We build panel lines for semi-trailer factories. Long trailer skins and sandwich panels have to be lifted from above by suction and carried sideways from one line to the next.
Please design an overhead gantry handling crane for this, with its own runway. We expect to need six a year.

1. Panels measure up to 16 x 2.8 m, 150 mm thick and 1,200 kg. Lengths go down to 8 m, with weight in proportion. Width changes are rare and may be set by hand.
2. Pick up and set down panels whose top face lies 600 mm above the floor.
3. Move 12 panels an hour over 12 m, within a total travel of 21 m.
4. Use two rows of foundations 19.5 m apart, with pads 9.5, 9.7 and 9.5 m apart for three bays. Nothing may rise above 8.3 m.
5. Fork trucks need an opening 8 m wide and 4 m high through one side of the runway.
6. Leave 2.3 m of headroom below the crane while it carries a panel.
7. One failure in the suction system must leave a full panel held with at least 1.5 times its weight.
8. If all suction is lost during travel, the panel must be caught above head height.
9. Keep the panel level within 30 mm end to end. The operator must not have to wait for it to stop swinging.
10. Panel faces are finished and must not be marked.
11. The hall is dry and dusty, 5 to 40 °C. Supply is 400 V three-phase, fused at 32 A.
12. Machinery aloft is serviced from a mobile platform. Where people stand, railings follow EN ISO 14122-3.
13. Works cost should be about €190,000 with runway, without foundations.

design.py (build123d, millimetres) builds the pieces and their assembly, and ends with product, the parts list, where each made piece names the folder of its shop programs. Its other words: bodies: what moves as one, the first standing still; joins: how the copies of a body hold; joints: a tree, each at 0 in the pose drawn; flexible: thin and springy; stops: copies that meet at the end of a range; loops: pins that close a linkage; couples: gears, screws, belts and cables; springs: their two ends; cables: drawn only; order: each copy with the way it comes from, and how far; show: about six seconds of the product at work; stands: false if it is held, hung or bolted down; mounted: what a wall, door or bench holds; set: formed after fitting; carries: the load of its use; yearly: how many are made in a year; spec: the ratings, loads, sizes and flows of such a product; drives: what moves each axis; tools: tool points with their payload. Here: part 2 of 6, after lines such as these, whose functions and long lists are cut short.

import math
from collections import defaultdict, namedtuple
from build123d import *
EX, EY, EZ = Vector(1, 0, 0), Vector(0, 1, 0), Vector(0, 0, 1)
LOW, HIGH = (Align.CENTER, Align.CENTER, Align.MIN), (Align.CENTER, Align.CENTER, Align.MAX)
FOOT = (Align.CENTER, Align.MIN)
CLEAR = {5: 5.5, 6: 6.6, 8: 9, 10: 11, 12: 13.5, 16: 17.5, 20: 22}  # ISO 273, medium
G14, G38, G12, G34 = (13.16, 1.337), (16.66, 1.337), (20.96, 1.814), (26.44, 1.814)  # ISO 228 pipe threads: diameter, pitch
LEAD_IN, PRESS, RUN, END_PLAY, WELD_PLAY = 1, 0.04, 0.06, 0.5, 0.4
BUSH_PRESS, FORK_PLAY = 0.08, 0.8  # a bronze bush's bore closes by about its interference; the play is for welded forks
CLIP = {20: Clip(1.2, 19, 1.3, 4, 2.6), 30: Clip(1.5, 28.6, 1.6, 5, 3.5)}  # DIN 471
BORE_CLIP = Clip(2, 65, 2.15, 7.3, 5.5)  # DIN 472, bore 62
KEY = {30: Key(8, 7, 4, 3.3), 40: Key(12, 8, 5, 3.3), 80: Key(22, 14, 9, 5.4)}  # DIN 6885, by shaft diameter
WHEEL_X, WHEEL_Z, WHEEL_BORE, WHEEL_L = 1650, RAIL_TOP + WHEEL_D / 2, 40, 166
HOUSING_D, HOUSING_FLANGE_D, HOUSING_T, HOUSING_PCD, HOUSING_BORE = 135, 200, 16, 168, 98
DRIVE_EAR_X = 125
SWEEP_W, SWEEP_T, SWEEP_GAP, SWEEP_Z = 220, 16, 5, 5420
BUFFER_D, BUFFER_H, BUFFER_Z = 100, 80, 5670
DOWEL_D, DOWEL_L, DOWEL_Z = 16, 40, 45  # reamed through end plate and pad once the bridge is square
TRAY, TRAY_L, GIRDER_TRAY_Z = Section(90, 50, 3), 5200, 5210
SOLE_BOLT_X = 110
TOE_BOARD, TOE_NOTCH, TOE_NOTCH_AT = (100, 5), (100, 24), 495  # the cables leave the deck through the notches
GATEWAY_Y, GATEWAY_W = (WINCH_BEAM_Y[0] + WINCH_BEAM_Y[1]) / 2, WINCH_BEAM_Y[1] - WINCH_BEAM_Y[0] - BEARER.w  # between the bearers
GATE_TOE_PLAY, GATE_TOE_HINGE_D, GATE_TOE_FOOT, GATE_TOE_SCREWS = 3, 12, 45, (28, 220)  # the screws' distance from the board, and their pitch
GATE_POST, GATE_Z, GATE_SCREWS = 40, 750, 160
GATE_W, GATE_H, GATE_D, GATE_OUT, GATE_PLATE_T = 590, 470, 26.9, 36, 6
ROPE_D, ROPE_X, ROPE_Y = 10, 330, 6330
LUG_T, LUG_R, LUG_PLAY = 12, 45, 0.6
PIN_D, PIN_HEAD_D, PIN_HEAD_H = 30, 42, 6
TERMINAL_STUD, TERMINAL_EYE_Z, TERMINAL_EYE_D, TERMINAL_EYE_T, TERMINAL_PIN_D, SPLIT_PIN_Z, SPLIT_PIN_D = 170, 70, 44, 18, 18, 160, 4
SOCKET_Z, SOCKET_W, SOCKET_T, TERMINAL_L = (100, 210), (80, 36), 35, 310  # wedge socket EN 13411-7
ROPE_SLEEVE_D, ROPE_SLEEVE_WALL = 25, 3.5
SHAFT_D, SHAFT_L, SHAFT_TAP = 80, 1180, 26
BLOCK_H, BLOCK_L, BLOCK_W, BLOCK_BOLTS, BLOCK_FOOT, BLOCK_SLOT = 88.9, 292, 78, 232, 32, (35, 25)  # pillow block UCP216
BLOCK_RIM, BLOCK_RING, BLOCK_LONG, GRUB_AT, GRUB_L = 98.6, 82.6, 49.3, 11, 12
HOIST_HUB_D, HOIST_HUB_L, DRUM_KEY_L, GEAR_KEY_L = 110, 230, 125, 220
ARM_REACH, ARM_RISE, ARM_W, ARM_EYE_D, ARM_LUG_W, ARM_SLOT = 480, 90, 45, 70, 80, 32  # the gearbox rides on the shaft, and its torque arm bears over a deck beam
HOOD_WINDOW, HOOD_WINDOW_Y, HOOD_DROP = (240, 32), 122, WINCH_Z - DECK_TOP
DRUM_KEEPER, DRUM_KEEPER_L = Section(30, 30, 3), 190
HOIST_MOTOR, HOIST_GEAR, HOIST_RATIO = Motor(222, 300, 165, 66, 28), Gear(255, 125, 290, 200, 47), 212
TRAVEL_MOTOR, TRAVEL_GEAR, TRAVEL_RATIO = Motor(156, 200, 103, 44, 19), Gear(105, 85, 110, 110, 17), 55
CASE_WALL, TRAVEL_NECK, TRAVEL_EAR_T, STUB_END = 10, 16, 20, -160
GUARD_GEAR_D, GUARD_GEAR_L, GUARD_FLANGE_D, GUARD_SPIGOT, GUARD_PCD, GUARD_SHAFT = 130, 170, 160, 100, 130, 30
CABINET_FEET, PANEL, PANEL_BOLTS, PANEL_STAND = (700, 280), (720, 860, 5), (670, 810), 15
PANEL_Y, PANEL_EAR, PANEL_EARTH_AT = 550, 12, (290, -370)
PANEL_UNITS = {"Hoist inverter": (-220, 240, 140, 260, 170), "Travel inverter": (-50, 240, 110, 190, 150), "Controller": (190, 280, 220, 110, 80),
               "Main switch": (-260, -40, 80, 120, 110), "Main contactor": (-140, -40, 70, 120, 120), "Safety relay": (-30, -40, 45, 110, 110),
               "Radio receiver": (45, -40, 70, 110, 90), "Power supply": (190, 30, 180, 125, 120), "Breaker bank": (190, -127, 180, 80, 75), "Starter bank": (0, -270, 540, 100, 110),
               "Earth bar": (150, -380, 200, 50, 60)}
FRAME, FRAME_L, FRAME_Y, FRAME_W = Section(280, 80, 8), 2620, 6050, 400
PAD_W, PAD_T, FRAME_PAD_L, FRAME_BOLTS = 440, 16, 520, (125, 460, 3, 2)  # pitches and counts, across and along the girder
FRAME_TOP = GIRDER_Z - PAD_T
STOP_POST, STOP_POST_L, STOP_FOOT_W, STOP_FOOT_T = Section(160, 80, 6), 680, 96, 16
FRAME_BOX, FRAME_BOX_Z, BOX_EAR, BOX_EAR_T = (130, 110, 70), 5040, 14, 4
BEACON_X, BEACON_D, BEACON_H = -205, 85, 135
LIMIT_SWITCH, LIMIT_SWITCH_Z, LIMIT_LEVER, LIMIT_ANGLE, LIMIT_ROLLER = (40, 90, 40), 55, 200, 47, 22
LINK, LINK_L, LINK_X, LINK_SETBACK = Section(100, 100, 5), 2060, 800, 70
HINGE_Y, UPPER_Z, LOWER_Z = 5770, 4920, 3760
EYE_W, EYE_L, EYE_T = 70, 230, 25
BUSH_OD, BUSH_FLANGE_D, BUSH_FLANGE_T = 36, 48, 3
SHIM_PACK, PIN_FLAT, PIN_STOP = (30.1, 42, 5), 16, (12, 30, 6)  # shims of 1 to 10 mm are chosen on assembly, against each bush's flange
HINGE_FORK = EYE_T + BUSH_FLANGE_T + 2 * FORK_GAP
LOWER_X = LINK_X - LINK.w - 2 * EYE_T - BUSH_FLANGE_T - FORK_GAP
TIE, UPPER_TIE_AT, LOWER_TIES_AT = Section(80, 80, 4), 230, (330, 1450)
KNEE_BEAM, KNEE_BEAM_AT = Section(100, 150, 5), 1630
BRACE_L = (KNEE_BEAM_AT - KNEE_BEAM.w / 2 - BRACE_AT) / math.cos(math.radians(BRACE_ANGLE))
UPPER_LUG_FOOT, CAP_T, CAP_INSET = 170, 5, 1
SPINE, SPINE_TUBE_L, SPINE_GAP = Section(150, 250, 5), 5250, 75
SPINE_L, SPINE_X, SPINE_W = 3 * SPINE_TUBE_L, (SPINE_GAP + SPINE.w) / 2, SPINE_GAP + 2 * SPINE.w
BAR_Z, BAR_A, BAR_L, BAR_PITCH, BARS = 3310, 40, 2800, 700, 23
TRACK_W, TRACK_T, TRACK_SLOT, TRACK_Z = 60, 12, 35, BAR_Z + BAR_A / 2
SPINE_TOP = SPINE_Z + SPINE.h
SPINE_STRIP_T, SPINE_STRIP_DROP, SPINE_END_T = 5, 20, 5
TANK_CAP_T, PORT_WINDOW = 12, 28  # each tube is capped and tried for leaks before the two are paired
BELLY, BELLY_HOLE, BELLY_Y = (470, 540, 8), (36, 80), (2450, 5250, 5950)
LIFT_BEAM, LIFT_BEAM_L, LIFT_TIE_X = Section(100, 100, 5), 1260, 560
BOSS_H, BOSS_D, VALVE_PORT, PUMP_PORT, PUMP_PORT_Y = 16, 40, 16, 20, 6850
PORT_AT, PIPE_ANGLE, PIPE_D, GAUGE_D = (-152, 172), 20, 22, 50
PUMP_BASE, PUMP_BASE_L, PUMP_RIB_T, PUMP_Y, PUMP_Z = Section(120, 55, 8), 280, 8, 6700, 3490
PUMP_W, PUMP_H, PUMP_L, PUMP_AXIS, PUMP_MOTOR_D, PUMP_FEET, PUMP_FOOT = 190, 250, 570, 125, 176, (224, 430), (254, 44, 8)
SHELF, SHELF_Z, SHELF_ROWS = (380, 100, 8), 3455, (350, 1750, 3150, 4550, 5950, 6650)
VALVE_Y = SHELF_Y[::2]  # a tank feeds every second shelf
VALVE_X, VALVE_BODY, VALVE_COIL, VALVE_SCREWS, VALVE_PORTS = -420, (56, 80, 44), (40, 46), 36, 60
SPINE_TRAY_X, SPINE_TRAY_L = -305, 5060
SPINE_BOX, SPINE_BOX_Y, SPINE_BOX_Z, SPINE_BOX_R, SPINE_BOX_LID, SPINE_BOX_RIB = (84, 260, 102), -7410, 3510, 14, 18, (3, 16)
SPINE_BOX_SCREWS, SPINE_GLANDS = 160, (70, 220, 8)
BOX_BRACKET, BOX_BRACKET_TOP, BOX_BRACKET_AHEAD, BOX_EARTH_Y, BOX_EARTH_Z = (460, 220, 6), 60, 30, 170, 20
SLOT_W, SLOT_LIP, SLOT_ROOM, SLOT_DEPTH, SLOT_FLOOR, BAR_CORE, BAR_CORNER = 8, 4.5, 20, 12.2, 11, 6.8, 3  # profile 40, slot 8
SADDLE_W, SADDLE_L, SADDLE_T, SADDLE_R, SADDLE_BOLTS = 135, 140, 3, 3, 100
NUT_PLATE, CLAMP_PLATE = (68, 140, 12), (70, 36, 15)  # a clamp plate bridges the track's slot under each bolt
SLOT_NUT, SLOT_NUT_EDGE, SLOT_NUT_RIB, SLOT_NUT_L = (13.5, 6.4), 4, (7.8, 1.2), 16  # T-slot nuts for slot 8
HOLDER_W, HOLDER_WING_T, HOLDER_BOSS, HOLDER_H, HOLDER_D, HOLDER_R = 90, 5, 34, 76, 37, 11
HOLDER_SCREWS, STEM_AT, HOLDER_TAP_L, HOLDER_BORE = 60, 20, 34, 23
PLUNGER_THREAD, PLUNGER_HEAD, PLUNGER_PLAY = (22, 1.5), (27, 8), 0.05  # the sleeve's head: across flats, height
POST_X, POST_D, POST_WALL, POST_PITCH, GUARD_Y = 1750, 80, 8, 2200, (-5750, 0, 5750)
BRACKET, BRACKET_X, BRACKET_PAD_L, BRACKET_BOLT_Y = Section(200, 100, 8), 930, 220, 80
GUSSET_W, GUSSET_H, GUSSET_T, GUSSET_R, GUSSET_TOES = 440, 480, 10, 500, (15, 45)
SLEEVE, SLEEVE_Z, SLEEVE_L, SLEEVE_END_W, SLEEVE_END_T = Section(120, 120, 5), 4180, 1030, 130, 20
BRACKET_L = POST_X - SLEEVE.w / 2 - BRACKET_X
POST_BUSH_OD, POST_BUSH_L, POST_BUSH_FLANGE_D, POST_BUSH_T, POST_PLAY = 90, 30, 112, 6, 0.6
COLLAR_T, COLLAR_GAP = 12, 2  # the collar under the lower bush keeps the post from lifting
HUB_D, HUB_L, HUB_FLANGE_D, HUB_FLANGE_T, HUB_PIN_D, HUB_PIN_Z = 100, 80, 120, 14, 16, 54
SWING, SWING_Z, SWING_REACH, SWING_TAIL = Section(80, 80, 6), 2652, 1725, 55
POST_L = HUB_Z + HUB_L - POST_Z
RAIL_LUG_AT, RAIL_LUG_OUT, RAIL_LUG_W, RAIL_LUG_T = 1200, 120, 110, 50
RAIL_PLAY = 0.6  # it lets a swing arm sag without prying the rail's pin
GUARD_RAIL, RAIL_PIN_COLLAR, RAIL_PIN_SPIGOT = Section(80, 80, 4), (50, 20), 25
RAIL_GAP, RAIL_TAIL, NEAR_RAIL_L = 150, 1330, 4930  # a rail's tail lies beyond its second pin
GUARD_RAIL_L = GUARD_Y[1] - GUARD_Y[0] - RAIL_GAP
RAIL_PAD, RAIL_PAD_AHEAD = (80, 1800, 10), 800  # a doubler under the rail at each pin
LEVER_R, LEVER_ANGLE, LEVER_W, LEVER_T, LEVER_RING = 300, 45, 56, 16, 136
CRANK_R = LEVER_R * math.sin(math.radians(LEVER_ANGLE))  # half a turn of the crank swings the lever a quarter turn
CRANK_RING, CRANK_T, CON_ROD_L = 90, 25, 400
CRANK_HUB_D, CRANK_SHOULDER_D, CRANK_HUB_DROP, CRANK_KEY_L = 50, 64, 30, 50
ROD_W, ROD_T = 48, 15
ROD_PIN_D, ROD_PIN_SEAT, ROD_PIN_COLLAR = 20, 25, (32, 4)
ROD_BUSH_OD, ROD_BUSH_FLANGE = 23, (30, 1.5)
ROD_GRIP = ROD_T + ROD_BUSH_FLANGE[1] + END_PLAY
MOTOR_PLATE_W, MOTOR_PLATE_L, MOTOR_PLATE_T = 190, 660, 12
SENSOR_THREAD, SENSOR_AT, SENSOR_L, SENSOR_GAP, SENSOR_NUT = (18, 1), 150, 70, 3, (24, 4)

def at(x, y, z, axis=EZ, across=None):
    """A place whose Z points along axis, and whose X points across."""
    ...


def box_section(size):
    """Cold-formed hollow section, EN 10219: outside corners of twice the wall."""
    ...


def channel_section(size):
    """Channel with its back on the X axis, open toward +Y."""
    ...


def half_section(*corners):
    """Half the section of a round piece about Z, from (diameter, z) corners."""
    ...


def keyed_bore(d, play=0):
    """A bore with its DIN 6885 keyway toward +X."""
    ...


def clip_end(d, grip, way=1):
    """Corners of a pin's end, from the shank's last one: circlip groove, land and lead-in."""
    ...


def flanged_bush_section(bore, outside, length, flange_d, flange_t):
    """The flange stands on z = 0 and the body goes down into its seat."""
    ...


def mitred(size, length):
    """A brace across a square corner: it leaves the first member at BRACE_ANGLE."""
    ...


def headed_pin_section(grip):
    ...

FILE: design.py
def make_drum_keeper():
    """Welded inside a hood, close over the wound ropes: it keeps slack turns in their grooves."""
    with BuildPart() as keeper:
        extrude(box_section(DRUM_KEEPER), DRUM_KEEPER_L)
    return keeper.part


def make_mounting_panel():
    with BuildPart() as panel:
        with BuildSketch():
            RectangleRounded(*PANEL[:2], 5)
            with GridLocations(*PANEL_BOLTS, 2, 2):
                Circle(CLEAR[8] / 2, mode=Mode.SUBTRACT)
            with Locations([(x, y + s * (h / 2 + PANEL_EAR)) for x, y, _, h, _ in PANEL_UNITS.values() for s in (-1, 1)]):
                Circle(5 / 2, mode=Mode.SUBTRACT)  # M5
            with Locations(PANEL_EARTH_AT):
                Circle(6 / 2, mode=Mode.SUBTRACT)  # M6, the panel's earth
        extrude(amount=PANEL[2])
    return panel.part


# ---------------------------------------------------------------- cross frames and knee links


def make_frame_beam():
    with BuildPart() as beam:
        extrude(channel_section(FRAME), FRAME_L)
    return beam.part


def make_frame_face():
    """The outer channel; -X of its section is up."""
    with BuildPart() as beam:
        extrude(channel_section(FRAME), FRAME_L)
        with Locations(Location((FRAME_TOP - FRAME.w / 2 - FRAME_BOX_Z, 0, FRAME_L / 2), (90, 0, 0))):
            with GridLocations(0, FRAME_BOX[0] + 2 * BOX_EAR, 1, 2):
                Hole(6 / 2, FRAME.wall)  # M6 for the junction box
        with Locations(Location((FRAME.w / 2, FRAME.h / 2, FRAME_L / 2 + BEACON_X), (0, 90, 0))):
            Hole(G12[0] / 2, FRAME.wall)  # G1/2 for the beacon
    return beam.part


def make_frame_end():
    with BuildPart() as end:
        extrude(channel_section(FRAME), FRAME_W - 2 * FRAME.h)
    return end.part


def make_frame_pad():
    with BuildPart() as pad:
        with BuildSketch():
            RectangleRounded(PAD_W, FRAME_PAD_L, 5)
            with GridLocations(*FRAME_BOLTS):
                Circle(CLEAR[12] / 2, mode=Mode.SUBTRACT)
        extrude(amount=PAD_T)
    return pad.part


def make_stop_post():
    with BuildPart() as post:
        extrude(box_section(STOP_POST), STOP_POST_L)
        with Locations(Location((0, -STOP_POST.h / 2, LIMIT_SWITCH_Z), (90, 0, 0))):
            with GridLocations(LIMIT_SWITCH[0] + 2 * BOX_EAR, 0, 2, 1):
                Hole(6 / 2, 2 * STOP_POST.wall)  # M6 for the limit switch
    return post.part


def make_stop_foot():
    with BuildPart() as foot:
        with BuildSketch():
            RectangleRounded(STOP_POST.w + 2 * STOP_POST.wall, STOP_FOOT_W, 8)
            Circle(16 / 2, mode=Mode.SUBTRACT)  # M16 for the buffer
        extrude(amount=STOP_FOOT_T)
    return foot.part


def make_upper_lug():
    """Round-nosed about its pin; its foot stands on the cross frame, toward -X."""
    reach, low = FRAME_Y - FRAME_W / 2 - HINGE_Y, FRAME_TOP - FRAME.w - UPPER_Z
    with BuildPart() as lug:
        with BuildSketch():
            with BuildLine():
                nose = CenterArc((0, 0), LUG_R, -70, 160)
                Polyline(nose @ 1, (-reach, low + UPPER_LUG_FOOT), (-reach, low), nose @ 0)
            make_face()
            Circle(PIN_D / 2, mode=Mode.SUBTRACT)
        extrude(amount=LUG_T, dir=EZ)
    return lug.part


def make_lower_lug():
    foot = LIFT_BEAM.w / 2 - 2 * LIFT_BEAM.wall
    with BuildPart() as lug:
        with BuildSketch():
            Circle(foot)
            Rectangle(2 * foot, LOWER_Z - SPINE_TOP - LIFT_BEAM.h, align=(Align.CENTER, Align.MAX))
            Circle(PIN_D / 2, mode=Mode.SUBTRACT)
        extrude(amount=LUG_T)
    return lug.part


def make_pin_stop():
    """Welded beside the flat of a hinge pin's head, so that the bush turns on the pin, and not the pin in its lugs."""
    with BuildPart() as stop:
        Box(*PIN_STOP, align=LOW)
    return stop.part


def make_link_tube():
    with BuildPart() as tube:
        extrude(box_section(LINK), LINK_L - 2 * LINK_SETBACK)
    return tube.part


def make_link_cap():
    with BuildPart() as cap:
        with BuildSketch():
            RectangleRounded(LINK.w - 2 * CAP_INSET, LINK.h - 2 * CAP_INSET, 2 * LINK.wall - CAP_INSET)
            Circle(3, mode=Mode.SUBTRACT)  # vent
        extrude(amount=CAP_T)
    return cap.part


def make_link_eye():
    with BuildPart() as eye:
        with BuildSketch():
            Circle(EYE_W / 2)
            Rectangle(EYE_L, EYE_W, align=(Align.MIN, Align.CENTER))
            Circle(BUSH_OD / 2, mode=Mode.SUBTRACT)
        extrude(amount=EYE_T)
    return eye.part


def make_upper_tie():
    with BuildPart() as tie:
        extrude(box_section(TIE), 2 * LINK_X - LINK.w)
    return tie.part


def make_lower_tie():
    with BuildPart() as tie:
        extrude(box_section(TIE), 2 * LOWER_X - LINK.w)
    return tie.part


def make_knee_beam():
    with BuildPart() as beam:
        extrude(box_section(KNEE_BEAM), 2 * LINK_X - LINK.w)
    return beam.part


def make_link_brace():
    return mitred(TIE, BRACE_L)


def make_pin_bush():
    with BuildPart() as bush:
        revolve(flanged_bush_section(PIN_D + BUSH_PRESS, BUSH_OD, EYE_T - END_PLAY, BUSH_FLANGE_D, BUSH_FLANGE_T), Axis.Z)
    return bush.part


def make_hinge_pin():
    with BuildPart() as pin:
        revolve(headed_pin_section(HINGE_FORK + 2 * LUG_T + FORK_PLAY), Axis.Z)
        split(bisect_by=Plane.YZ.offset(-PIN_FLAT))
    return pin.part


def make_knee_pin():
    seat, head = BUSH_OD + PRESS, BUSH_FLANGE_D
    with BuildPart() as pin:
        revolve(half_section((0, PIN_HEAD_H), (head - 2 * LEAD_IN, PIN_HEAD_H), (head, PIN_HEAD_H - LEAD_IN), (head, 0), (seat, 0), (seat, LEAD_IN - EYE_T), (seat - 2 * LEAD_IN, -EYE_T),
                             (PIN_D - RUN, -EYE_T), *clip_end(PIN_D, -EYE_T - HINGE_FORK, -1)), Axis.Z)
    return pin.part


# ---------------------------------------------------------------- spine: each tube is a vacuum tank


def tank_top(y):
    return Location((0, SPINE.h / 2, SPINE_TUBE_L / 2 - y), (-90, 0, 0))


def tank_tube(k):
    """A tank's length k, counted from the middle one; its ports lie in line with the shelves that it feeds."""
    middle = k * SPINE_TUBE_L
    with BuildPart() as tube:
        extrude(box_section(SPINE), SPINE_TUBE_L)
        with Locations([tank_top(y - middle) for y in VALVE_Y if abs(y - middle) < SPINE_TUBE_L / 2]):
            Hole(VALVE_PORT / 2, 2 * SPINE.wall)
    return tube.part


def make_spine_tube():
    return tank_tube(-1)


def make_spine_middle_tube():
    return tank_tube(0)


def make_spine_pump_tube():
    with BuildPart() as tube:
        add(tank_tube(1))
        with Locations(tank_top(PUMP_PORT_Y - SPINE_TUBE_L)):
            Hole(PUMP_PORT / 2, 2 * SPINE.wall)
    return tube.part


def port_boss(thread):
    """Welded airtight over a port; the fitting's bonded seal bears on its top."""
    with BuildPart() as boss:
        Cylinder(BOSS_D / 2, BOSS_H, align=LOW)
        chamfer(boss.edges().sort_by(Axis.Z)[-1], LEAD_IN)
        Hole(thread[0] / 2)
    return boss.part


def make_valve_boss():
    return port_boss(G12)


def make_pump_boss():
    return port_boss(G34)


def make_spine_strip():
    with BuildPart() as strip:
        Box(SPINE_L, SPINE_GAP, SPINE_STRIP_T, align=LOW)
    return strip.part


def make_track_strip():
    with BuildPart() as strip:
        Box(SPINE_L, TRACK_W, TRACK_T, align=LOW)
    return strip.part


def make_tank_cap():
    with BuildPart() as cap:
        with BuildSketch():
            RectangleRounded(SPINE.w - 2 * CAP_INSET, SPINE.h - 2 * CAP_INSET, 2 * SPINE.wall - CAP_INSET)
        extrude(amount=TANK_CAP_T)
    return cap.part


def make_port_cap():
    with BuildPart() as cap:
        add(make_tank_cap())
        with Locations((PORT_AT[0] + SPINE_X, PORT_AT[1] - SPINE.h / 2)):
            Hole(G14[0] / 2)  # G1/4
    return cap.part


def make_spine_end():
    """A cover over both tanks' caps; it holds no vacuum."""
    with BuildPart() as end:
        with BuildSketch() as outline:
            Rectangle(SPINE_W, SPINE.h, align=FOOT)
            fillet(outline.vertices(), 2 * SPINE.wall)
            Rectangle(NUT_PLATE[0] + 3, NUT_PLATE[2] + 2, align=FOOT, mode=Mode.SUBTRACT)  # the nut plates slide in here
            with Locations(PORT_AT):
                Circle(PORT_WINDOW / 2, mode=Mode.SUBTRACT)
        extrude(amount=SPINE_END_T)
    return end.part


def make_belly_plate():
    with BuildPart() as plate:
        with BuildSketch():
            RectangleRounded(*BELLY[:2], 10)
            RectangleRounded(*BELLY_HOLE, 10, mode=Mode.SUBTRACT)
        extrude(amount=BELLY[2])
    return plate.part


def make_lifting_beam():
    with BuildPart() as beam:
        extrude(box_section(LIFT_BEAM), LIFT_BEAM_L)
        with Locations([Location((0, 0, LIFT_BEAM_L / 2 + s * ROPE_X), (90, 0, 0)) for s in (-1, 1)]):
            Cylinder(ROPE_SLEEVE_D / 2, LIFT_BEAM.h, mode=Mode.SUBTRACT)
    return beam.part


def make_rope_sleeve():
    """It keeps the terminal's nuts from crushing the lifting beam."""
    with BuildPart() as sleeve:
        with BuildSketch():
            Circle(ROPE_SLEEVE_D / 2)
            Circle(ROPE_SLEEVE_D / 2 - ROPE_SLEEVE_WALL, mode=Mode.SUBTRACT)
        extrude(amount=LIFT_BEAM.h)
    return sleeve.part


def make_hinge_beam():
    with BuildPart() as beam:
        extrude(box_section(LIFT_BEAM), LIFT_BEAM_L)
    return beam.part


def make_lifting_tie():
    with BuildPart() as tie:
        extrude(box_section(LIFT_BEAM), ROPE_Y - HINGE_Y - LIFT_BEAM.w)
    return tie.part


def make_pump_base():
    """A channel on edge, welded by its end to the spine's side; a foot of the pump lies on its flange toward +X."""
    with BuildPart() as base:
        extrude(channel_section(PUMP_BASE), PUMP_BASE_L)
        with Locations(at(PUMP_BASE.w / 2, PUMP_BASE.h / 2, PUMP_BASE_L / 2, EX, EZ)):
            with GridLocations(PUMP_FEET[0], 0, 2, 1):
                Hole(8 / 2, 2 * PUMP_BASE.wall)  # M8
    return base.part


def make_pump_rib():
    with BuildPart() as rib:
        with BuildSketch() as outline:
            Rectangle(PUMP_BASE.w - 2 * PUMP_BASE.wall, PUMP_BASE.h - PUMP_BASE.wall, align=FOOT)
            chamfer(outline.vertices().group_by(Axis.Y)[0], 10)
        extrude(amount=PUMP_RIB_T)
    return rib.part


def make_shelf():
    """Welded to the spine's side at x = 0; it carries the tray and a zone's valve."""
    with BuildPart() as shelf:
        with BuildSketch() as outline:
            Rectangle(*SHELF[:2], align=(Align.MAX, Align.CENTER))
            fillet(outline.vertices().group_by(Axis.X)[0], 10)
            with Locations((VALVE_X + SPINE_W / 2, 0)):
                with GridLocations(VALVE_SCREWS, 0, 2, 1):
                    Circle(CLEAR[6] / 2, mode=Mode.SUBTRACT)
        extrude(amount=SHELF[2])
    return shelf.part


def make_spine_tray():
    with BuildPart() as tray:
        extrude(channel_section(TRAY), SPINE_TRAY_L)
    return tray.part


def make_box_bracket():
    """An upright welded to the tray's inner wall; it carries the field box, whose middle is at x = 0."""
    (length, height, t), front, middle = BOX_BRACKET, -SPINE_BOX[1] / 2 - BOX_BRACKET_AHEAD, SPINE_BOX_Z + SPINE_BOX[2] / 2 - SHELF_Z
    with BuildPart() as bracket:
        with BuildSketch() as outline:
            Polygon((front, 0), (front + length, 0), (front + length, TRAY.h), (front + BOX_BRACKET_TOP, height), (front, height), align=None)
            fillet(outline.vertices().group_by(Axis.Y)[-1], 10)
            with Locations((0, middle)):
                with GridLocations(SPINE_BOX_SCREWS, 0, 2, 1):
                    Circle(CLEAR[6] / 2, mode=Mode.SUBTRACT)
            with Locations((BOX_EARTH_Y, SPINE_BOX_Z + BOX_EARTH_Z - SHELF_Z)):
                Circle(6 / 2, mode=Mode.SUBTRACT)  # M6, the spine's earth
        extrude(amount=t)
    return bracket.part


# ---------------------------------------------------------------- crossbars and cup holders


def crossbar_outline():
    """Corners of the extrusion: one side with its slot, turned four times."""
    face, lip, floor, room = BAR_A / 2, BAR_A / 2 - SLOT_LIP, BAR_A / 2 - SLOT_DEPTH, SLOT_ROOM / 2
    half = [(SLOT_FLOOR / 2, floor), (room, floor + room - SLOT_W / 2 - 1), (room, lip), (SLOT_W / 2, lip), (SLOT_W / 2, face), (face - BAR_CORNER, face)]
    side = [(-u, v) for u, v in reversed(half)] + half
    return [corner for turn in (lambda u, v: (u, v), lambda u, v: (v, -u), lambda u, v: (-u, -v), lambda u, v: (-v, u)) for corner in (turn(*p) for p in side)][::-1]


def make_crossbar():
    with BuildPart() as bar:
        with BuildSketch():
            Polygon(*crossbar_outline(), align=None)
            RegularPolygon(BAR_CORE / 2, 8, major_radius=False, mode=Mode.SUBTRACT)
        extrude(amount=BAR_L)
    return bar.part


def make_saddle():
    """A hat of bent sheet; its floor's underside lies on z = 0."""
    wall, top = BAR_A / 2 + END_PLAY, BAR_A + SADDLE_T
    with BuildPart() as saddle:
        with BuildSketch(Plane.XZ) as section:
            half = [(wall + SADDLE_T, 0), (wall + SADDLE_T, top - SADDLE_T), (SADDLE_L / 2, top - SADDLE_T), (SADDLE_L / 2, top), (wall, top), (wall, SADDLE_T)]
            Polygon(*half, *[(-x, z) for x, z in reversed(half)], align=None)
            for (x, z), radius in zip((half[0], half[1], half[4], half[5]), (SADDLE_R + SADDLE_T, SADDLE_R) * 2):
                fillet([v for v in section.vertices() if math.dist((abs(v.X), v.Y), (x, z)) < 0.01], radius)
        extrude(amount=SADDLE_W / 2, both=True)
        with Locations((0, 0, top)):
            with GridLocations(SADDLE_BOLTS, 0, 2, 1):
                Hole(CLEAR[12] / 2, SADDLE_T)
        with Locations(Location((0, 0, SADDLE_T + BAR_A / 2), (0, 90, 0))):
            Hole(CLEAR[6] / 2)  # a screw through either wall into a T-slot nut sets the bar lengthwise
    return saddle.part


def make_nut_plate():
    with BuildPart() as plate:
        with BuildSketch():
            RectangleRounded(*NUT_PLATE[:2], 5)
            with GridLocations(0, SADDLE_BOLTS, 1, 2):
                Circle(12 / 2, mode=Mode.SUBTRACT)  # M12
        extrude(amount=NUT_PLATE[2])
    return plate.part


def make_clamp_plate():
    """It presses the saddle's wing on both track strips."""
    with BuildPart() as plate:
        with BuildSketch():
            RectangleRounded(*CLAMP_PLATE[:2], 5)
            Circle(CLEAR[12] / 2, mode=Mode.SUBTRACT)
        extrude(amount=CLAMP_PLATE[2])
    return plate.part


def make_cup_holder():
    """Its back lies on the bar at z = 0, and it slides along the bar when its two screws are eased. The plunger screws in from -Y."""
    with BuildPart() as holder:
        with BuildSketch() as cross:
            Rectangle(HOLDER_W, BAR_A)
            Rectangle(HOLDER_BOSS, HOLDER_H)
            fillet([v for v in cross.vertices() if abs(v.Y) < HOLDER_H / 2 - 1], HOLDER_R)
        extrude(amount=HOLDER_WING_T)
        Box(HOLDER_BOSS, HOLDER_H, HOLDER_D, align=LOW)
        with Locations(at(0, HOLDER_H / 2, STEM_AT, EY)):
            CounterBoreHole(PLUNGER_THREAD[0] / 2, HOLDER_BORE / 2, HOLDER_H - HOLDER_TAP_L, HOLDER_H)  # M22 x 1.5
        chamfer(holder.faces().sort_by(Axis.Y)[0].edges().filter_by(GeomType.CIRCLE), LEAD_IN / 2)
        with GridLocations(HOLDER_SCREWS, 0, 2, 1):
            Cylinder(CLEAR[6] / 2, HOLDER_WING_T, align=LOW, mode=Mode.SUBTRACT)
    return holder.part


# ---------------------------------------------------------------- guards


def make_bracket_pad():
    with BuildPart() as pad:
        with BuildSketch():
            RectangleRounded(PAD_W, BRACKET_PAD_L, 5)
            with GridLocations(2 * SOLE_BOLT_X, 2 * BRACKET_BOLT_Y, 2, 2):
                Circle(CLEAR[12] / 2, mode=Mode.SUBTRACT)
        extrude(amount=PAD_T)
    return pad.part


def make_bracket_beam():
    with BuildPart() as beam:
        extrude(channel_section(BRACKET), BRACKET_L)
    return beam.part


def make_bracket_rib():
    with BuildPart() as rib:
        with BuildSketch() as outline:
            Rectangle(BRACKET.w - 2 * BRACKET.wall, BRACKET.h - BRACKET.wall, align=FOOT)
            chamfer(outline.vertices().group_by(Axis.Y)[0], 12)
        extrude(amount=BRACKET.wall)
    return rib.part


def make_gusset():
    with BuildPart() as gusset:
        with BuildSketch():
            with BuildLine():
                legs = Polyline((GUSSET_TOES[1], GUSSET_H), (0, GUSSET_H), (0, 0), (GUSSET_W, 0), (GUSSET_W, GUSSET_TOES[0]))
                RadiusArc(legs @ 1, legs @ 0, GUSSET_R)
            make_face()
        extrude(amount=GUSSET_T, dir=EZ)
    return gusset.part


def make_sleeve():
    with BuildPart() as sleeve:
        extrude(box_section(SLEEVE), SLEEVE_L)
    return sleeve.part


def make_sleeve_end():
    with BuildPart() as end:
        with BuildSketch():
            RectangleRounded(SLEEVE_END_W, SLEEVE_END_W, 12)
            Circle(POST_BUSH_OD / 2, mode=Mode.SUBTRACT)
        extrude(amount=SLEEVE_END_T)
    return end.part


def make_post_bush():
    with BuildPart() as bush:
        revolve(flanged_bush_section(POST_D + POST_PLAY, POST_BUSH_OD, POST_BUSH_L, POST_BUSH_FLANGE_D, POST_BUSH_T), Axis.Z)
    return bush.part


def make_motor_plate():
    """About the gearmotor's axis; -Y lies on the bracket."""
    with BuildPart() as plate:
        with BuildSketch() as outline:
            with Locations((0, -CON_ROD_L - BRACKET.h / 2 + 15)):
                Rectangle(MOTOR_PLATE_W, MOTOR_PLATE_L, align=FOOT)
            chamfer(outline.vertices().group_by(Axis.Y)[-1], 60)
            Circle((GUARD_SPIGOT + 0.5) / 2, mode=Mode.SUBTRACT)
            with PolarLocations(GUARD_PCD / 2, 4, 45):
                Circle(CLEAR[8] / 2, mode=Mode.SUBTRACT)
            with GridLocations(0, 2 * SENSOR_AT, 1, 2):
                Circle(SENSOR_THREAD[0] / 2, mode=Mode.SUBTRACT)  # M18 x 1
        extrude(amount=MOTOR_PLATE_T)
    return plate.part


def make_guard_post():
    with BuildPart() as post:
        Cylinder(POST_D / 2, POST_L, align=LOW)
        Cylinder(POST_D / 2 - POST_WALL, POST_L, align=LOW, mode=Mode.SUBTRACT)
        with Locations(Location((0, 0, POST_L - HUB_L + HUB_PIN_Z), (90, 0, 0))):
            Cylinder(HUB_PIN_D / 2, POST_D, mode=Mode.SUBTRACT)
    return post.part


def make_post_collar():
    with BuildPart() as collar:
        with BuildSketch():
            Circle(POST_BUSH_FLANGE_D / 2)
            Circle((POST_D + WELD_PLAY) / 2, mode=Mode.SUBTRACT)
        extrude(amount=COLLAR_T)
    return collar.part


def make_swing_arm():
    with BuildPart() as arm:
        extrude(box_section(SWING), SWING_REACH + SWING_TAIL)
    return arm.part


def make_guard_cap():
    with BuildPart() as cap:
        with BuildSketch():
            RectangleRounded(SWING.w - 2 * CAP_INSET, SWING.h - 2 * CAP_INSET, 2 * SWING.wall - CAP_INSET)
        extrude(amount=CAP_T)
    return cap.part


def make_rail_lug():
    with BuildPart() as lug:
        with BuildSketch():
            Circle(RAIL_LUG_W / 2)
            Rectangle(RAIL_LUG_OUT - SWING.w / 2, RAIL_LUG_W, align=(Align.MIN, Align.CENTER))
            Circle(BUSH_OD / 2, mode=Mode.SUBTRACT)
        extrude(amount=RAIL_LUG_T)
    return lug.part


def make_rail_bush():
    with BuildPart() as bush:
        revolve(flanged_bush_section(PIN_D + RAIL_PLAY, BUSH_OD, RAIL_LUG_T, BUSH_FLANGE_D, BUSH_FLANGE_T), Axis.Z)
    return bush.part


def rail_tube(length):
    """Its tail is at z = 0; the holes set its two pins at the posts' pitch."""
    with BuildPart() as rail:
        extrude(box_section(GUARD_RAIL), length)
        with Locations(Location((0, -GUARD_RAIL.h / 2, RAIL_TAIL + POST_PITCH / 2), (90, 0, 0))):
            with GridLocations(0, POST_PITCH, 1, 2):
                Hole(RAIL_PIN_SPIGOT / 2, 2 * GUARD_RAIL.wall)
    return rail.part


def make_guard_rail():
    return rail_tube(GUARD_RAIL_L)


def make_near_guard_rail():
    return rail_tube(NEAR_RAIL_L)


def make_rail_pad():
    with BuildPart() as pad:
        with BuildSketch():
            with Locations((0, -RAIL_PAD_AHEAD)):
                RectangleRounded(*RAIL_PAD[:2], 5, align=FOOT)
            Circle(RAIL_PIN_SPIGOT / 2, mode=Mode.SUBTRACT)
        extrude(amount=RAIL_PAD[2])
    return pad.part

def make_rail_pin():
    """Its collar rests on the bush at z = 0."""
    (collar, rise), spigot = RAIL_PIN_COLLAR, RAIL_PIN_SPIGOT - 0.2
    top = rise + RAIL_PAD[2] + 2 * GUARD_RAIL.wall
    with BuildPart() as pin:
        revolve(half_section((0, top), (spigot - 2 * LEAD_IN, top), (spigot, top - LEAD_IN), (spigot, rise), (collar, rise), (collar, 0),
                             (PIN_D - RUN, 0), *clip_end(PIN_D, -RAIL_LUG_T - BUSH_FLANGE_T - FORK_PLAY, -1)), Axis.Z)
    return pin.part


def make_lever_hub():
    bore = POST_D + POST_PLAY / 2
    with BuildPart() as hub:
        revolve(half_section((bore + 2 * LEAD_IN, 0), (HUB_FLANGE_D, 0), (HUB_FLANGE_D, HUB_FLANGE_T), (HUB_D, HUB_FLANGE_T), (HUB_D, HUB_L - LEAD_IN), (HUB_D - 2 * LEAD_IN, HUB_L),
                             (bore, HUB_L), (bore, LEAD_IN)), Axis.Z)
        with Locations(Location((0, 0, HUB_PIN_Z), (90, 0, 0))):
            Cylinder(HUB_PIN_D / 2, HUB_D, mode=Mode.SUBTRACT)
    return hub.part


def make_lever():
    with BuildPart() as lever:
        with BuildSketch() as outline:
            Circle(LEVER_RING / 2)
            SlotCenterPoint((LEVER_R / 2, 0), (LEVER_R, 0), LEVER_W)
            fillet([v for v in outline.vertices() if 0 < v.X < LEVER_RING / 2], 40)
            Circle((HUB_D + 0.5) / 2, mode=Mode.SUBTRACT)
            with Locations((LEVER_R, 0)):
                Circle(ROD_PIN_SEAT / 2, mode=Mode.SUBTRACT)
        extrude(amount=LEVER_T)
    return lever.part


def make_crank():
    with BuildPart() as crank:
        with BuildSketch() as outline:
            Circle(CRANK_RING / 2)
            SlotCenterPoint((CRANK_R / 2, 0), (CRANK_R, 0), LEVER_W)
            fillet([v for v in outline.vertices() if 0 < v.X < CRANK_RING / 2], 40)
            Circle((CRANK_HUB_D + 0.5) / 2, mode=Mode.SUBTRACT)
            with Locations((CRANK_R, 0)):
                Circle(ROD_PIN_SEAT / 2, mode=Mode.SUBTRACT)
        extrude(amount=CRANK_T)
    return crank.part


def make_crank_hub():
    """The crank is welded on its shoulder at z = 0."""
    mouth, low = GUARD_SHAFT + 2 * LEAD_IN, -CRANK_HUB_DROP
    with BuildPart() as hub:
        revolve(half_section((mouth, low), (CRANK_SHOULDER_D, low), (CRANK_SHOULDER_D, 0), (CRANK_HUB_D, 0), (CRANK_HUB_D, CRANK_T - LEAD_IN), (CRANK_HUB_D - 2 * LEAD_IN, CRANK_T),
                             (GUARD_SHAFT, CRANK_T), (GUARD_SHAFT, low + LEAD_IN)), Axis.Z)
        extrude(keyed_bore(GUARD_SHAFT), CRANK_HUB_DROP, both=True, mode=Mode.SUBTRACT)
    return hub.part


def rod_pin_corners():
    """From the tip down to the end of the seat; the collar bears on the lever at z = 0."""
    (collar, rise), seat = ROD_PIN_COLLAR, ROD_PIN_SEAT + PRESS
    return [*reversed(clip_end(ROD_PIN_D, rise + ROD_GRIP)), (ROD_PIN_D - RUN, rise), (collar, rise), (collar, 0), (seat, 0), (seat, LEAD_IN - LEVER_T), (seat - 2 * LEAD_IN, -LEVER_T)]


def make_rod_pin():
    with BuildPart() as pin:
        revolve(half_section(*rod_pin_corners(), (0, -LEVER_T)), Axis.Z)
    return pin.part


def make_double_pin():
    with BuildPart() as pin:
        revolve(half_section(*rod_pin_corners(), (ROD_PIN_D - RUN, -LEVER_T), *clip_end(ROD_PIN_D, -LEVER_T - ROD_GRIP, -1)), Axis.Z)
    return pin.part


def rod_outline(length):
    with BuildSketch() as outline:
        SlotCenterPoint((length / 2, 0), (length, 0), ROD_W)
        with Locations((0, 0), (length, 0)):
            Circle(ROD_BUSH_OD / 2, mode=Mode.SUBTRACT)
    return outline.sketch


def make_tie_rod():
    with BuildPart() as rod:
        extrude(rod_outline(POST_PITCH), ROD_T)
    return rod.part


def make_connecting_rod():
    with BuildPart() as rod:
        extrude(rod_outline(CON_ROD_L), ROD_T)
    return rod.part


# ---------------------------------------------------------------- bought: fasteners, keys, bushes and bearings

HEX_HEAD = {10: (16, 6.4), 12: (18, 7.5), 16: (24, 10), 20: (30, 12.5)}  # ISO 4017: across flats, height
CAP_HEAD = {5: (8.5, 4), 6: (10, 5), 8: (13, 6), 10: (16, 8), 12: (18, 10)}  # ISO 4762: diameter, key
NUT_H = {16: 14.8, 20: 18}  # ISO 4032
WASHER, LARGE_WASHER, LOCK_WASHER = (21, 37, 3), (17, 50, 3), (13, 19.5, 2)  # ISO 7089 M20, ISO 7093 M16 and a wedge-locking pair M12


def make_bolt(d, length):
    with BuildPart() as bolt:
        with BuildSketch():
            RegularPolygon(HEX_HEAD[d][0] / 2, 6, major_radius=False)
        extrude(amount=HEX_HEAD[d][1])
        Cylinder(d / 2, length, align=HIGH)
    return bolt.part


def make_screw(d, length):
    with BuildPart() as screw:
        Cylinder(CAP_HEAD[d][0] / 2, d, align=LOW)
        Cylinder(d / 2, length, align=HIGH)
        with BuildSketch(Plane.XY.offset(d)):
            RegularPolygon(CAP_HEAD[d][1] / 2, 6, major_radius=False)
        extrude(amount=-0.55 * d, mode=Mode.SUBTRACT)
    return screw.part


def make_nut(d):
    with BuildPart() as nut:
        with BuildSketch():
            RegularPolygon(HEX_HEAD[d][0] / 2, 6, major_radius=False)
            Circle(d / 2, mode=Mode.SUBTRACT)
        extrude(amount=NUT_H[d])
    return nut.part


def make_slot_nut(holes):
    """It bears under the slot's lips at z = 0; with two holes it takes both screws of a cup holder."""
    (w, depth), (rib_w, rib_h) = SLOT_NUT, SLOT_NUT_RIB
    with BuildPart() as nut:
        with BuildSketch(Plane.YZ) as section:
            Rectangle(w, depth, align=(Align.CENTER, Align.MAX))
            chamfer(section.vertices().group_by(Axis.Y)[0], depth - SLOT_NUT_EDGE)
            Rectangle(rib_w, rib_h, align=FOOT)
        extrude(amount=(SLOT_NUT_L + (holes - 1) * HOLDER_SCREWS) / 2, both=True)
        with GridLocations(HOLDER_SCREWS, 0, holes, 1):
            Hole(6 / 2)  # M6
    return nut.part


def make_ring(bore, outside, width):
    """A washer, or one ring of a bearing, standing on z = 0."""
    with BuildPart() as ring:
        Cylinder(outside / 2, width, align=LOW)
        Cylinder(bore / 2, width, align=LOW, mode=Mode.SUBTRACT)
    return ring.part


def make_cross_pin():
    with BuildPart() as pin:
        Cylinder((HUB_PIN_D + 2 * PRESS) / 2, HUB_D, align=LOW)  # 16.5 when free; drawn as it sits
        chamfer(pin.edges().filter_by(GeomType.CIRCLE), 1.6)
        Hole(HUB_PIN_D / 2 - 3)
        Box(HUB_PIN_D, 1.5, HUB_D, align=(Align.MIN, Align.CENTER, Align.MIN), mode=Mode.SUBTRACT)
    return pin.part


def make_dowel():
    with BuildPart() as dowel:
        Cylinder(DOWEL_D / 2, DOWEL_L, align=LOW)
        chamfer(dowel.edges().filter_by(GeomType.CIRCLE), 1.6)
    return dowel.part


SPLIT_PIN_OPENED_D = 3.6  # diameter over both legs
SPLIT_PIN_OPENED_L = 25  # length from the eye's foot to the end of the short leg
SPLIT_PIN_OPENED_C = 7.1  # width of the eye
SPLIT_PIN_OPENED_B = 8  # height of the eye
SPLIT_PIN_OPENED_A = 4  # the long leg beyond the short one
SPLIT_PIN_OPENED_PIN = 16  # diameter of the pin or bolt that it goes through
SPLIT_PIN_OPENED_OPEN = 60  # angle by which each leg is bent


def make_split_pin_opened_pin():
    gap = 0.01 * SPLIT_PIN_OPENED_D  # half the play between the legs
    r = (SPLIT_PIN_OPENED_C - SPLIT_PIN_OPENED_D) / 2 + gap  # inside of the eye
    h = SPLIT_PIN_OPENED_B - SPLIT_PIN_OPENED_C / 2  # its centre
    r_foot = (h * h + gap * gap - r * r) / (2 * (r - gap))
    x, z = (r_foot + gap) * r / (r_foot + r), r_foot * h / (r_foot + r)
    with BuildPart() as pin:
        for side, length in ((1, SPLIT_PIN_OPENED_L + SPLIT_PIN_OPENED_A), (-1, SPLIT_PIN_OPENED_L)):
            with BuildSketch() as section:  # half-round wire, the flat inside
                Circle(SPLIT_PIN_OPENED_D / 2)
                with Locations((side * (gap - SPLIT_PIN_OPENED_D), 0)):
                    Rectangle(2 * SPLIT_PIN_OPENED_D, 2 * SPLIT_PIN_OPENED_D, mode=Mode.SUBTRACT)
            bend, turn = SPLIT_PIN_OPENED_D, math.radians(SPLIT_PIN_OPENED_OPEN)
            x_bent, z_bent = side * (gap + bend - bend * math.cos(turn)), -SPLIT_PIN_OPENED_PIN - bend * math.sin(turn)
            tail = length - SPLIT_PIN_OPENED_PIN - bend * turn
            with BuildLine(Plane.XZ) as leg:
                Line((side * gap, 0), (side * gap, -SPLIT_PIN_OPENED_PIN))
                TangentArc((side * gap, -SPLIT_PIN_OPENED_PIN), (x_bent, z_bent), tangent=(0, -1))
                Line((x_bent, z_bent), (x_bent + side * tail * math.sin(turn), z_bent - tail * math.cos(turn)))
            sweep(section.sketch, path=leg.line)
        with BuildLine(Plane.XZ) as eye_line:
            foot = TangentArc((-gap, 0), (-x, z), tangent=(0, 1))
            eye = TangentArc((-x, z), (x, z), tangent=foot % 1)
            TangentArc((x, z), (gap, 0), tangent=eye % 1)
        sweep(section.sketch, path=eye_line.line)
    return pin.part


P_CLIP_D = 16  # diameter of the cable, pipe or hose that it holds
P_CLIP_W = 12  # width of the steel band
P_CLIP_T = 0.8  # thickness of the band
P_CLIP_LINER = 1.5  # thickness of the rubber under the band
P_CLIP_BEND = 1.5  # inner radius of the upper leg's bend
P_CLIP_HOLE = 5.3  # screw hole
P_CLIP_HX = 14.5  # from the bundle's axis to the screw
P_CLIP_END = 20.5  # from the bundle's axis to the legs' end
P_CLIP_RUN = 7.0  # straight rubber on the lower leg
P_CLIP_ARC = 294  # how far the rubber goes round the loop
P_CLIP_WIDE = 14.4  # width over the rubber


def make_p_clip_band():
    r, b = P_CLIP_D / 2 + P_CLIP_LINER + P_CLIP_T / 2, P_CLIP_BEND + P_CLIP_T / 2  # to the middle of the band: the loop, the upper leg's bend
    zl, zu = r + P_CLIP_T / 2, 1.5 * P_CLIP_T + 0.2
    fall = math.asin((zl - zu - b) / (r + b))
    xb = (r + b) * math.cos(fall)
    deg = math.degrees(fall)
    with BuildPart() as band:
        with BuildLine(Plane.XZ) as path:
            Line((P_CLIP_END, P_CLIP_T / 2), (0, P_CLIP_T / 2))
            CenterArc((0, zl), r, -90, -270 - deg)
            CenterArc((xb, zu + b), b, 180 - deg, 90 + deg)
            Line((xb, zu), (P_CLIP_END, zu))
        with BuildSketch(Plane(origin=(P_CLIP_END, 0, P_CLIP_T / 2), x_dir=(0, 1, 0), z_dir=(-1, 0, 0))):
            Rectangle(P_CLIP_W, P_CLIP_T)
        sweep(path=path.line)
        with Locations((P_CLIP_HX, 0)):
            Cylinder(P_CLIP_HOLE / 2, 10, mode=Mode.SUBTRACT)
        fillet(band.edges().filter_by(Axis.Z).group_by(Axis.X)[-1], 0.4 * P_CLIP_W)  # the legs' rounded ends
    return band.part


def make_p_clip_liner():
    r = P_CLIP_D / 2 + P_CLIP_LINER  # the band's inside
    zl = r + P_CLIP_T
    with BuildPart() as liner:
        with BuildSketch(Plane.YZ) as channel:  # a channel that grips the band's edges
            with Locations((0, (P_CLIP_T + P_CLIP_LINER - 0.8) / 2)):
                Rectangle(P_CLIP_WIDE, P_CLIP_T + P_CLIP_LINER + 0.8)
            with Locations((0, P_CLIP_T / 2)):
                Rectangle(P_CLIP_W + 0.1, P_CLIP_T + 0.1, mode=Mode.SUBTRACT)
            with Locations((0, -0.5)):
                Rectangle(P_CLIP_W - 4, 1.2, mode=Mode.SUBTRACT)
        extrude(amount=P_CLIP_RUN)
        revolve(channel.sketch, axis=Axis((0, 0, zl), (0, 1, 0)), revolution_arc=P_CLIP_ARC)
        split(bisect_by=Plane.XY)  # the screw presses the lips flat on the face below
    return liner.part


def make_circlip(d):
    clip = CLIP[d]
    with BuildPart() as ring:
        with BuildSketch():
            with Locations((0, 0.2 * clip.back)):
                Circle(clip.groove / 2 + 0.8 * clip.back)
            Rectangle(12, clip.groove / 2 + clip.lug, align=(Align.CENTER, Align.MAX))
            Circle(clip.groove / 2, mode=Mode.SUBTRACT)
            Rectangle(4, clip.groove, align=(Align.CENTER, Align.MAX), mode=Mode.SUBTRACT)
            with Locations([(s * 4, 2.2 - clip.groove / 2 - clip.lug) for s in (-1, 1)]):
                Circle(1, mode=Mode.SUBTRACT)
        extrude(amount=clip.t)
    return ring.part


def make_bore_circlip():
    with BuildPart() as ring:
        with BuildSketch():
            Circle(BORE_CLIP.groove / 2)
            with Locations((0, -0.2 * BORE_CLIP.back)):
                Circle(BORE_CLIP.groove / 2 - 0.8 * BORE_CLIP.back, mode=Mode.SUBTRACT)
            Rectangle(8, BORE_CLIP.groove, align=(Align.CENTER, Align.MAX), mode=Mode.SUBTRACT)
        extrude(amount=BORE_CLIP.t)
    return ring.part


def make_key(length):
    with BuildPart() as key:
        with BuildSketch():
            SlotOverall(length, KEY[SHAFT_D].w)
        extrude(amount=KEY[SHAFT_D].h)
    return key.part


def make_rod_bush():
    with BuildPart() as bush:
        Cylinder(ROD_BUSH_FLANGE[0] / 2, ROD_BUSH_FLANGE[1], align=LOW)
        Cylinder((ROD_BUSH_OD + 2 * PRESS) / 2, ROD_T, align=HIGH)
        Hole(ROD_PIN_D / 2)
    return bush.part


def make_bar_cap():
    with BuildPart() as cap:
        with BuildSketch():
            RectangleRounded(BAR_A, BAR_A, BAR_CORNER + 1)
        extrude(amount=4)
        with BuildSketch():
            RegularPolygon((BAR_CORE + PRESS) / 2, 8, major_radius=False)
        extrude(amount=-12)
    return cap.part


def make_post_plug():
    bore = POST_D - 2 * POST_WALL + PRESS
    with BuildPart() as plug:
        revolve(half_section((0, 4), (POST_D - 4, 4), (POST_D, 2), (POST_D, 0), (bore, 0), (bore, -11), (bore - 2, -14), (bore - 6, -14), (bore - 6, 1), (0, 1)), Axis.Z)
    return plug.part


def make_buffer():
    with BuildPart() as buffer:
        Cylinder(BUFFER_D / 2, BUFFER_H, align=LOW)
        fillet(buffer.edges().group_by(Axis.Z)[-1], 15)
        Cylinder(16 / 2, SWEEP_T, align=HIGH)
    return buffer.part


def make_pillow_block():
    """The shaft lies along Z through the origin; the foot is toward -Y."""
    with BuildPart() as block:
        with BuildSketch(Plane.XZ.offset(BLOCK_H)):
            RectangleRounded(BLOCK_L, BLOCK_W, 20)
            with GridLocations(BLOCK_BOLTS, 0, 2, 1):
                SlotOverall(*BLOCK_SLOT, mode=Mode.SUBTRACT)
        extrude(amount=-BLOCK_FOOT)
        with BuildSketch():
            Circle(BLOCK_H - 2)
            Rectangle(2 * BLOCK_H - 4, BLOCK_H, align=(Align.CENTER, Align.MAX))
        extrude(amount=0.35 * BLOCK_W, both=True)
        Hole(BLOCK_RIM / 2 + 0.05)
    return block.part


def grub_places():
    """On the pillow block's inner ring, 120 degrees apart; Z points out."""
    return [Rot(0, 0, turn) * Location((SHAFT_D / 2 + GRUB_L, 0, GRUB_AT), (0, 90, 0)) for turn in (30, 150)]


def make_insert_ring():
    with BuildPart() as ring:
        add(make_ring(SHAFT_D, BLOCK_RIM, BLOCK_RING))
        with Locations(grub_places()):
            Hole(12 / 2, 2 * GRUB_L)  # M12
    return ring.part


def make_grub_screw():
    with BuildPart() as screw:
        Cylinder(12 / 2, GRUB_L, align=HIGH)
        chamfer(screw.edges().group_by(Axis.Z)[0], 0.6)
        with BuildSketch():
            RegularPolygon(6 / 2, 6, major_radius=False)
        extrude(amount=-4.7, mode=Mode.SUBTRACT)
    return screw.part


def make_rope_terminal():
    """The wedge socket's eye bolt, M16; z = 0 is the top of the lifting beam."""
    with BuildPart() as terminal:
        with Locations((0, 0, -TERMINAL_STUD)):
            Cylinder(16 / 2, TERMINAL_STUD + TERMINAL_EYE_Z, align=LOW)
        with Locations(at(0, 0, TERMINAL_EYE_Z, EX)):
            Cylinder(TERMINAL_EYE_D / 2, TERMINAL_EYE_T)
            Hole(TERMINAL_PIN_D / 2 + 0.1)
        with Locations(at(0, 0, -SPLIT_PIN_Z, EX)):
            Hole(SPLIT_PIN_D / 2)
    return terminal.part


def make_wedge_socket():
    """It swings on its pin about X. The wedge, the pin, the rope's loop and the grip on its dead end are drawn with it"""
    (low, high), (wide, narrow) = SOCKET_Z, SOCKET_W
    with BuildPart() as socket:
        with BuildSketch(Plane.YZ):
            Polygon((-wide / 2, low), (wide / 2, low), (narrow / 2, high), (-narrow / 2, high), align=None)
            SlotCenterPoint((0, low), (0, TERMINAL_EYE_Z), TERMINAL_EYE_D)
        extrude(amount=SOCKET_T / 2, both=True)
        with Locations((0, 0, low)):
            Box(TERMINAL_EYE_T + 1, wide, low, align=HIGH, mode=Mode.SUBTRACT)  # the eye's room
        with Locations(at(0, 0, TERMINAL_EYE_Z, EX)):
            Cylinder(TERMINAL_PIN_D / 2, SOCKET_T + 16)
        with Locations((0, 0, high), (0, -ROPE_D - 1, high)):
            Cylinder(ROPE_D / 2, TERMINAL_L - high, align=LOW)
        with Locations((0, -ROPE_D / 2, (high + TERMINAL_L) / 2)):
            Box(SOCKET_T, narrow, 20)
    return socket.part


def make_gate():
    """A loop of tube on a spring hinge; its plate lies on the post at z = 0."""
    root = GATE_PLATE_T + GATE_D
    with BuildPart() as gate:
        with BuildLine(Plane.YZ.offset(GATE_OUT)):
            FilletPolyline((GATE_H / 2, root), (GATE_H / 2, root + GATE_W), (-GATE_H / 2, root + GATE_W), (-GATE_H / 2, root), radius=80)
        with BuildSketch(Plane.XY.offset(root)):
            with Locations((GATE_OUT, GATE_H / 2)):
                Circle(GATE_D / 2)
                Circle(GATE_D / 2 - 2, mode=Mode.SUBTRACT)
        sweep()
        with Locations(at(GATE_OUT, 0, root, EY)):
            Cylinder(0.6 * GATE_D, GATE_H + 1.2 * GATE_D)  # hinge barrel
        with Locations((-GATE_POST / 2, 0, 0)):
            Box(GATE_POST / 2 + GATE_OUT, GATE_SCREWS + 40, GATE_PLATE_T, align=(Align.MIN, Align.CENTER, Align.MIN))
        with Locations((GATE_OUT, 0, 0)):
            Box(12, GATE_SCREWS + 40, root, align=LOW)
        with GridLocations(0, GATE_SCREWS, 1, 2):
            Hole(CLEAR[8] / 2)
    return gate.part


def make_gate_toe_board():
    """On a spring hinge, drawn upright; a foot folds it down toward -X. Its strip lies on the deck at z = 0."""
    h, t = TOE_BOARD
    with BuildPart() as board:
        with BuildSketch(Plane.XZ):
            Rectangle(t, h, align=Align.MIN)
            Rectangle(GATE_TOE_FOOT, t, align=Align.MIN)
            with Locations((-t / 2, GATE_TOE_HINGE_D / 2 + 1)):
                Circle(GATE_TOE_HINGE_D / 2)
        extrude(amount=GATEWAY_W / 2 - GATE_TOE_PLAY, both=True)
        with Locations((GATE_TOE_SCREWS[0], 0, t)):
            with GridLocations(0, GATE_TOE_SCREWS[1], 1, 3):
                Hole(CLEAR[6] / 2, t)
    return board.part


# ---------------------------------------------------------------- bought: gearmotors. A motor runs along +Z from its flange; its terminal box is toward +Y
# Their teeth, middle stages, bearings and seals are left out

SHIELD, AIR_GAP, FAN_L = 14, 0.5, 22


def terminal_entry(motor):
    """Where the cable enters the terminal box, from +X."""
    return Vector(0.27 * motor.d + 14, 0.6 * motor.d, motor.length / 2)


def make_motor_frame(motor):
    with BuildPart() as frame:
        with BuildSketch(Plane.XY.offset(SHIELD)):
            Circle(0.44 * motor.d)
            with PolarLocations(0.45 * motor.d, 24, 7.5):
                Rectangle(0.1 * motor.d, 0.02 * motor.d)  # fins
        extrude(amount=motor.length - 2 * SHIELD)
        Cylinder(motor.d / 2, SHIELD, align=LOW)
        with Locations((0, 0, motor.length)):
            Cylinder(motor.d / 2, SHIELD, align=HIGH)
        with Locations((0, 0.55 * motor.d, motor.length / 2)):
            Box(0.54 * motor.d, 0.34 * motor.d, 0.54 * motor.d)  # terminal box
        with Locations(Location(terminal_entry(motor), (0, 90, 0))):
            Cylinder(12, 14, align=HIGH)  # gland
        with Locations((0, 0, motor.length / 2)):
            Cylinder(0.4 * motor.d, motor.length - 2 * SHIELD, mode=Mode.SUBTRACT)
        Hole(motor.shaft / 2 + 0.05)
    return frame.part


def make_motor_stator(motor):
    """The laminated core, with the winding's heads at both ends."""
    bore, core, head, middle = 0.48 * motor.d, 0.25 * motor.length, 0.37 * motor.length, motor.length / 2
    half = [(0.8 * motor.d, core), (0.72 * motor.d, core), (0.72 * motor.d, head), (bore + 8, head), (bore + 8, core), (bore, core)]
    with BuildPart() as stator:
        revolve(half_section(*[(d, middle + z) for d, z in half], *[(d, middle - z) for d, z in reversed(half)]), Axis.Z)
    return stator.part


def make_motor_rotor(motor, pinion_r, pinion_at, pinion_l):
    """Cage, shaft, brake disc and fan, with the first pinion at z = -pinion_at."""
    fan = motor.length + motor.brake_l + 4
    with BuildPart() as rotor:
        with Locations((0, 0, -pinion_at)):
            Cylinder(motor.shaft / 2, pinion_at + fan + FAN_L, align=LOW)
            Cylinder(pinion_r, pinion_l)
        with Locations((0, 0, motor.length / 2)):
            Cylinder(0.24 * motor.d - AIR_GAP, motor.length / 2)
        with Locations((0, 0, motor.length + 0.15)):
            Cylinder(0.38 * motor.brake_d, 0.2 * motor.brake_l - 0.3, align=LOW)
        with BuildSketch(Plane.XY.offset(fan)):
            Circle(0.12 * motor.d)
            with PolarLocations(0.24 * motor.d, 7):
                Rectangle(0.3 * motor.d, 3)
        extrude(amount=FAN_L)
    return rotor.part


def make_motor_brake(motor):
    """Coil body and armature, round the rotor's disc; drawn released."""
    with BuildPart() as brake:
        with Locations((0, 0, motor.length)):
            Cylinder(motor.brake_d / 2, motor.brake_l, align=LOW)
            Cylinder(0.4 * motor.brake_d, 0.2 * motor.brake_l + 0.15, align=LOW, mode=Mode.SUBTRACT)
            Cylinder(motor.shaft / 2 + 2, motor.brake_l, align=LOW, mode=Mode.SUBTRACT)
    return brake.part


def make_motor_cowl(motor):
    length = motor.brake_l + FAN_L + 14
    with BuildPart() as cowl:
        with Locations((0, 0, motor.length)):
            Cylinder(motor.d / 2, length, align=LOW)
        fillet(cowl.edges().group_by(Axis.Z)[-1], 8)
        with Locations((0, 0, motor.length)):
            Cylinder(motor.d / 2 - 3, length - 4, align=LOW, mode=Mode.SUBTRACT)
        with BuildSketch(Plane.XY.offset(motor.length + length)):
            with PolarLocations(0.27 * motor.d, 12):
                Rectangle(0.24 * motor.d, 6)  # air slots
        extrude(amount=-4, mode=Mode.SUBTRACT)
    return cowl.part


def gear_outline(gear, inset=0):
    """A parallel-shaft case: the output at the origin, the motor above it."""
    slant = math.degrees(math.asin((gear.out_r - gear.in_r) / gear.centres))
    with BuildSketch() as outline:
        with BuildLine():
            top = CenterArc((0, gear.centres), gear.in_r - inset, slant, 180 - 2 * slant)
            bottom = CenterArc((0, 0), gear.out_r - inset, 180 - slant, 180 + 2 * slant)
            Line(top @ 1, bottom @ 0)
            Line(bottom @ 1, top @ 0)
        make_face()
    return outline.sketch


def wheel_radius(gear):
    return gear.centres - gear.pinion_r - 1


def make_hoist_case():
    """Its torque arm points to +X."""
    gear, eye = HOIST_GEAR, (ARM_REACH, ARM_RISE - HOOD_DROP)
    with BuildPart() as case:
        extrude(gear_outline(gear), gear.width / 2, both=True)
        with BuildSketch():
            Polygon((0, eye[1] - ARM_EYE_D / 2), (ARM_REACH, eye[1] - ARM_EYE_D / 2), (ARM_REACH, eye[1] + ARM_EYE_D / 2), (0, gear.out_r), align=None)
        extrude(amount=ARM_W / 3, both=True)
        with Locations(eye):
            Cylinder(ARM_EYE_D / 2 + 2, ARM_W - 10)  # the eye, with its rubber bush
            Cylinder(ARM_EYE_D / 3, ARM_W)  # the bush's sleeve, which the bolt clamps
            Hole(20.5 / 2)
        extrude(gear_outline(gear, CASE_WALL), gear.width / 2 - 2 * CASE_WALL, both=True, mode=Mode.SUBTRACT)
        Hole(HOIST_HUB_D / 2 + 0.05)
        with Locations((0, gear.centres, gear.width / 2)):
            Hole(HOIST_MOTOR.shaft / 2 + 0.05, 2 * CASE_WALL)
    return case.part


def make_hoist_output():
    """The hollow shaft with the last wheel."""
    with BuildPart() as output:
        Cylinder(HOIST_HUB_D / 2, HOIST_HUB_L)
        Cylinder(wheel_radius(HOIST_GEAR), 60)
        extrude(keyed_bore(SHAFT_D), HOIST_HUB_L, both=True, mode=Mode.SUBTRACT)
    return output.part


def make_travel_case():
    """z = 0 is the face of the wheel's bearing housing."""
    gear = TRAVEL_GEAR
    with BuildPart() as case:
        extrude(Pos(0, 0, TRAVEL_NECK) * gear_outline(gear), gear.width, EZ)
        Cylinder(60, TRAVEL_NECK, align=LOW)
        Cylinder((HOUSING_BORE - RUN) / 2, 8, align=HIGH)  # spigot
        with BuildSketch(Plane.XY.offset(TRAVEL_NECK)):
            SlotCenterToCenter(2 * DRIVE_EAR_X, 36)
        extrude(amount=TRAVEL_EAR_T)
        with Locations([(s * DRIVE_EAR_X, 0, -HOUSING_T) for s in (-1, 1)]):
            Cylinder(18, HOUSING_T + TRAVEL_NECK, align=LOW)
            Hole(CLEAR[12] / 2)
        extrude(Pos(0, 0, TRAVEL_NECK + CASE_WALL) * gear_outline(gear, CASE_WALL), gear.width - 2 * CASE_WALL, EZ, mode=Mode.SUBTRACT)
        Cylinder(WHEEL_BORE / 2 + 0.05, 2 * (TRAVEL_NECK + CASE_WALL), mode=Mode.SUBTRACT)
        with Locations((0, gear.centres, TRAVEL_NECK + gear.width)):
            Hole(TRAVEL_MOTOR.shaft / 2 + 0.05, CASE_WALL)
    return case.part


def make_travel_output():
    """Its keyed stub is free to slide in the wheel, so that side thrust goes to the wheel's own bearings."""
    key, middle = KEY[WHEEL_BORE], TRAVEL_NECK + TRAVEL_GEAR.width / 2
    with BuildPart() as output:
        with Locations((0, 0, middle)):
            Cylinder(wheel_radius(TRAVEL_GEAR), 30)
            Cylinder(WHEEL_BORE / 2 + 6, TRAVEL_GEAR.width - 2 * CASE_WALL - 0.2)  # the shoulders for its own bearings in the case
            Cylinder((WHEEL_BORE - RUN) / 2, middle - STUB_END, align=HIGH)
        with BuildSketch(Plane.YZ.offset(WHEEL_BORE / 2 - key.shaft)):
            with Locations((0, -95)):
                SlotOverall(100, key.w, rotation=90)
        extrude(amount=key.h)
    return output.part
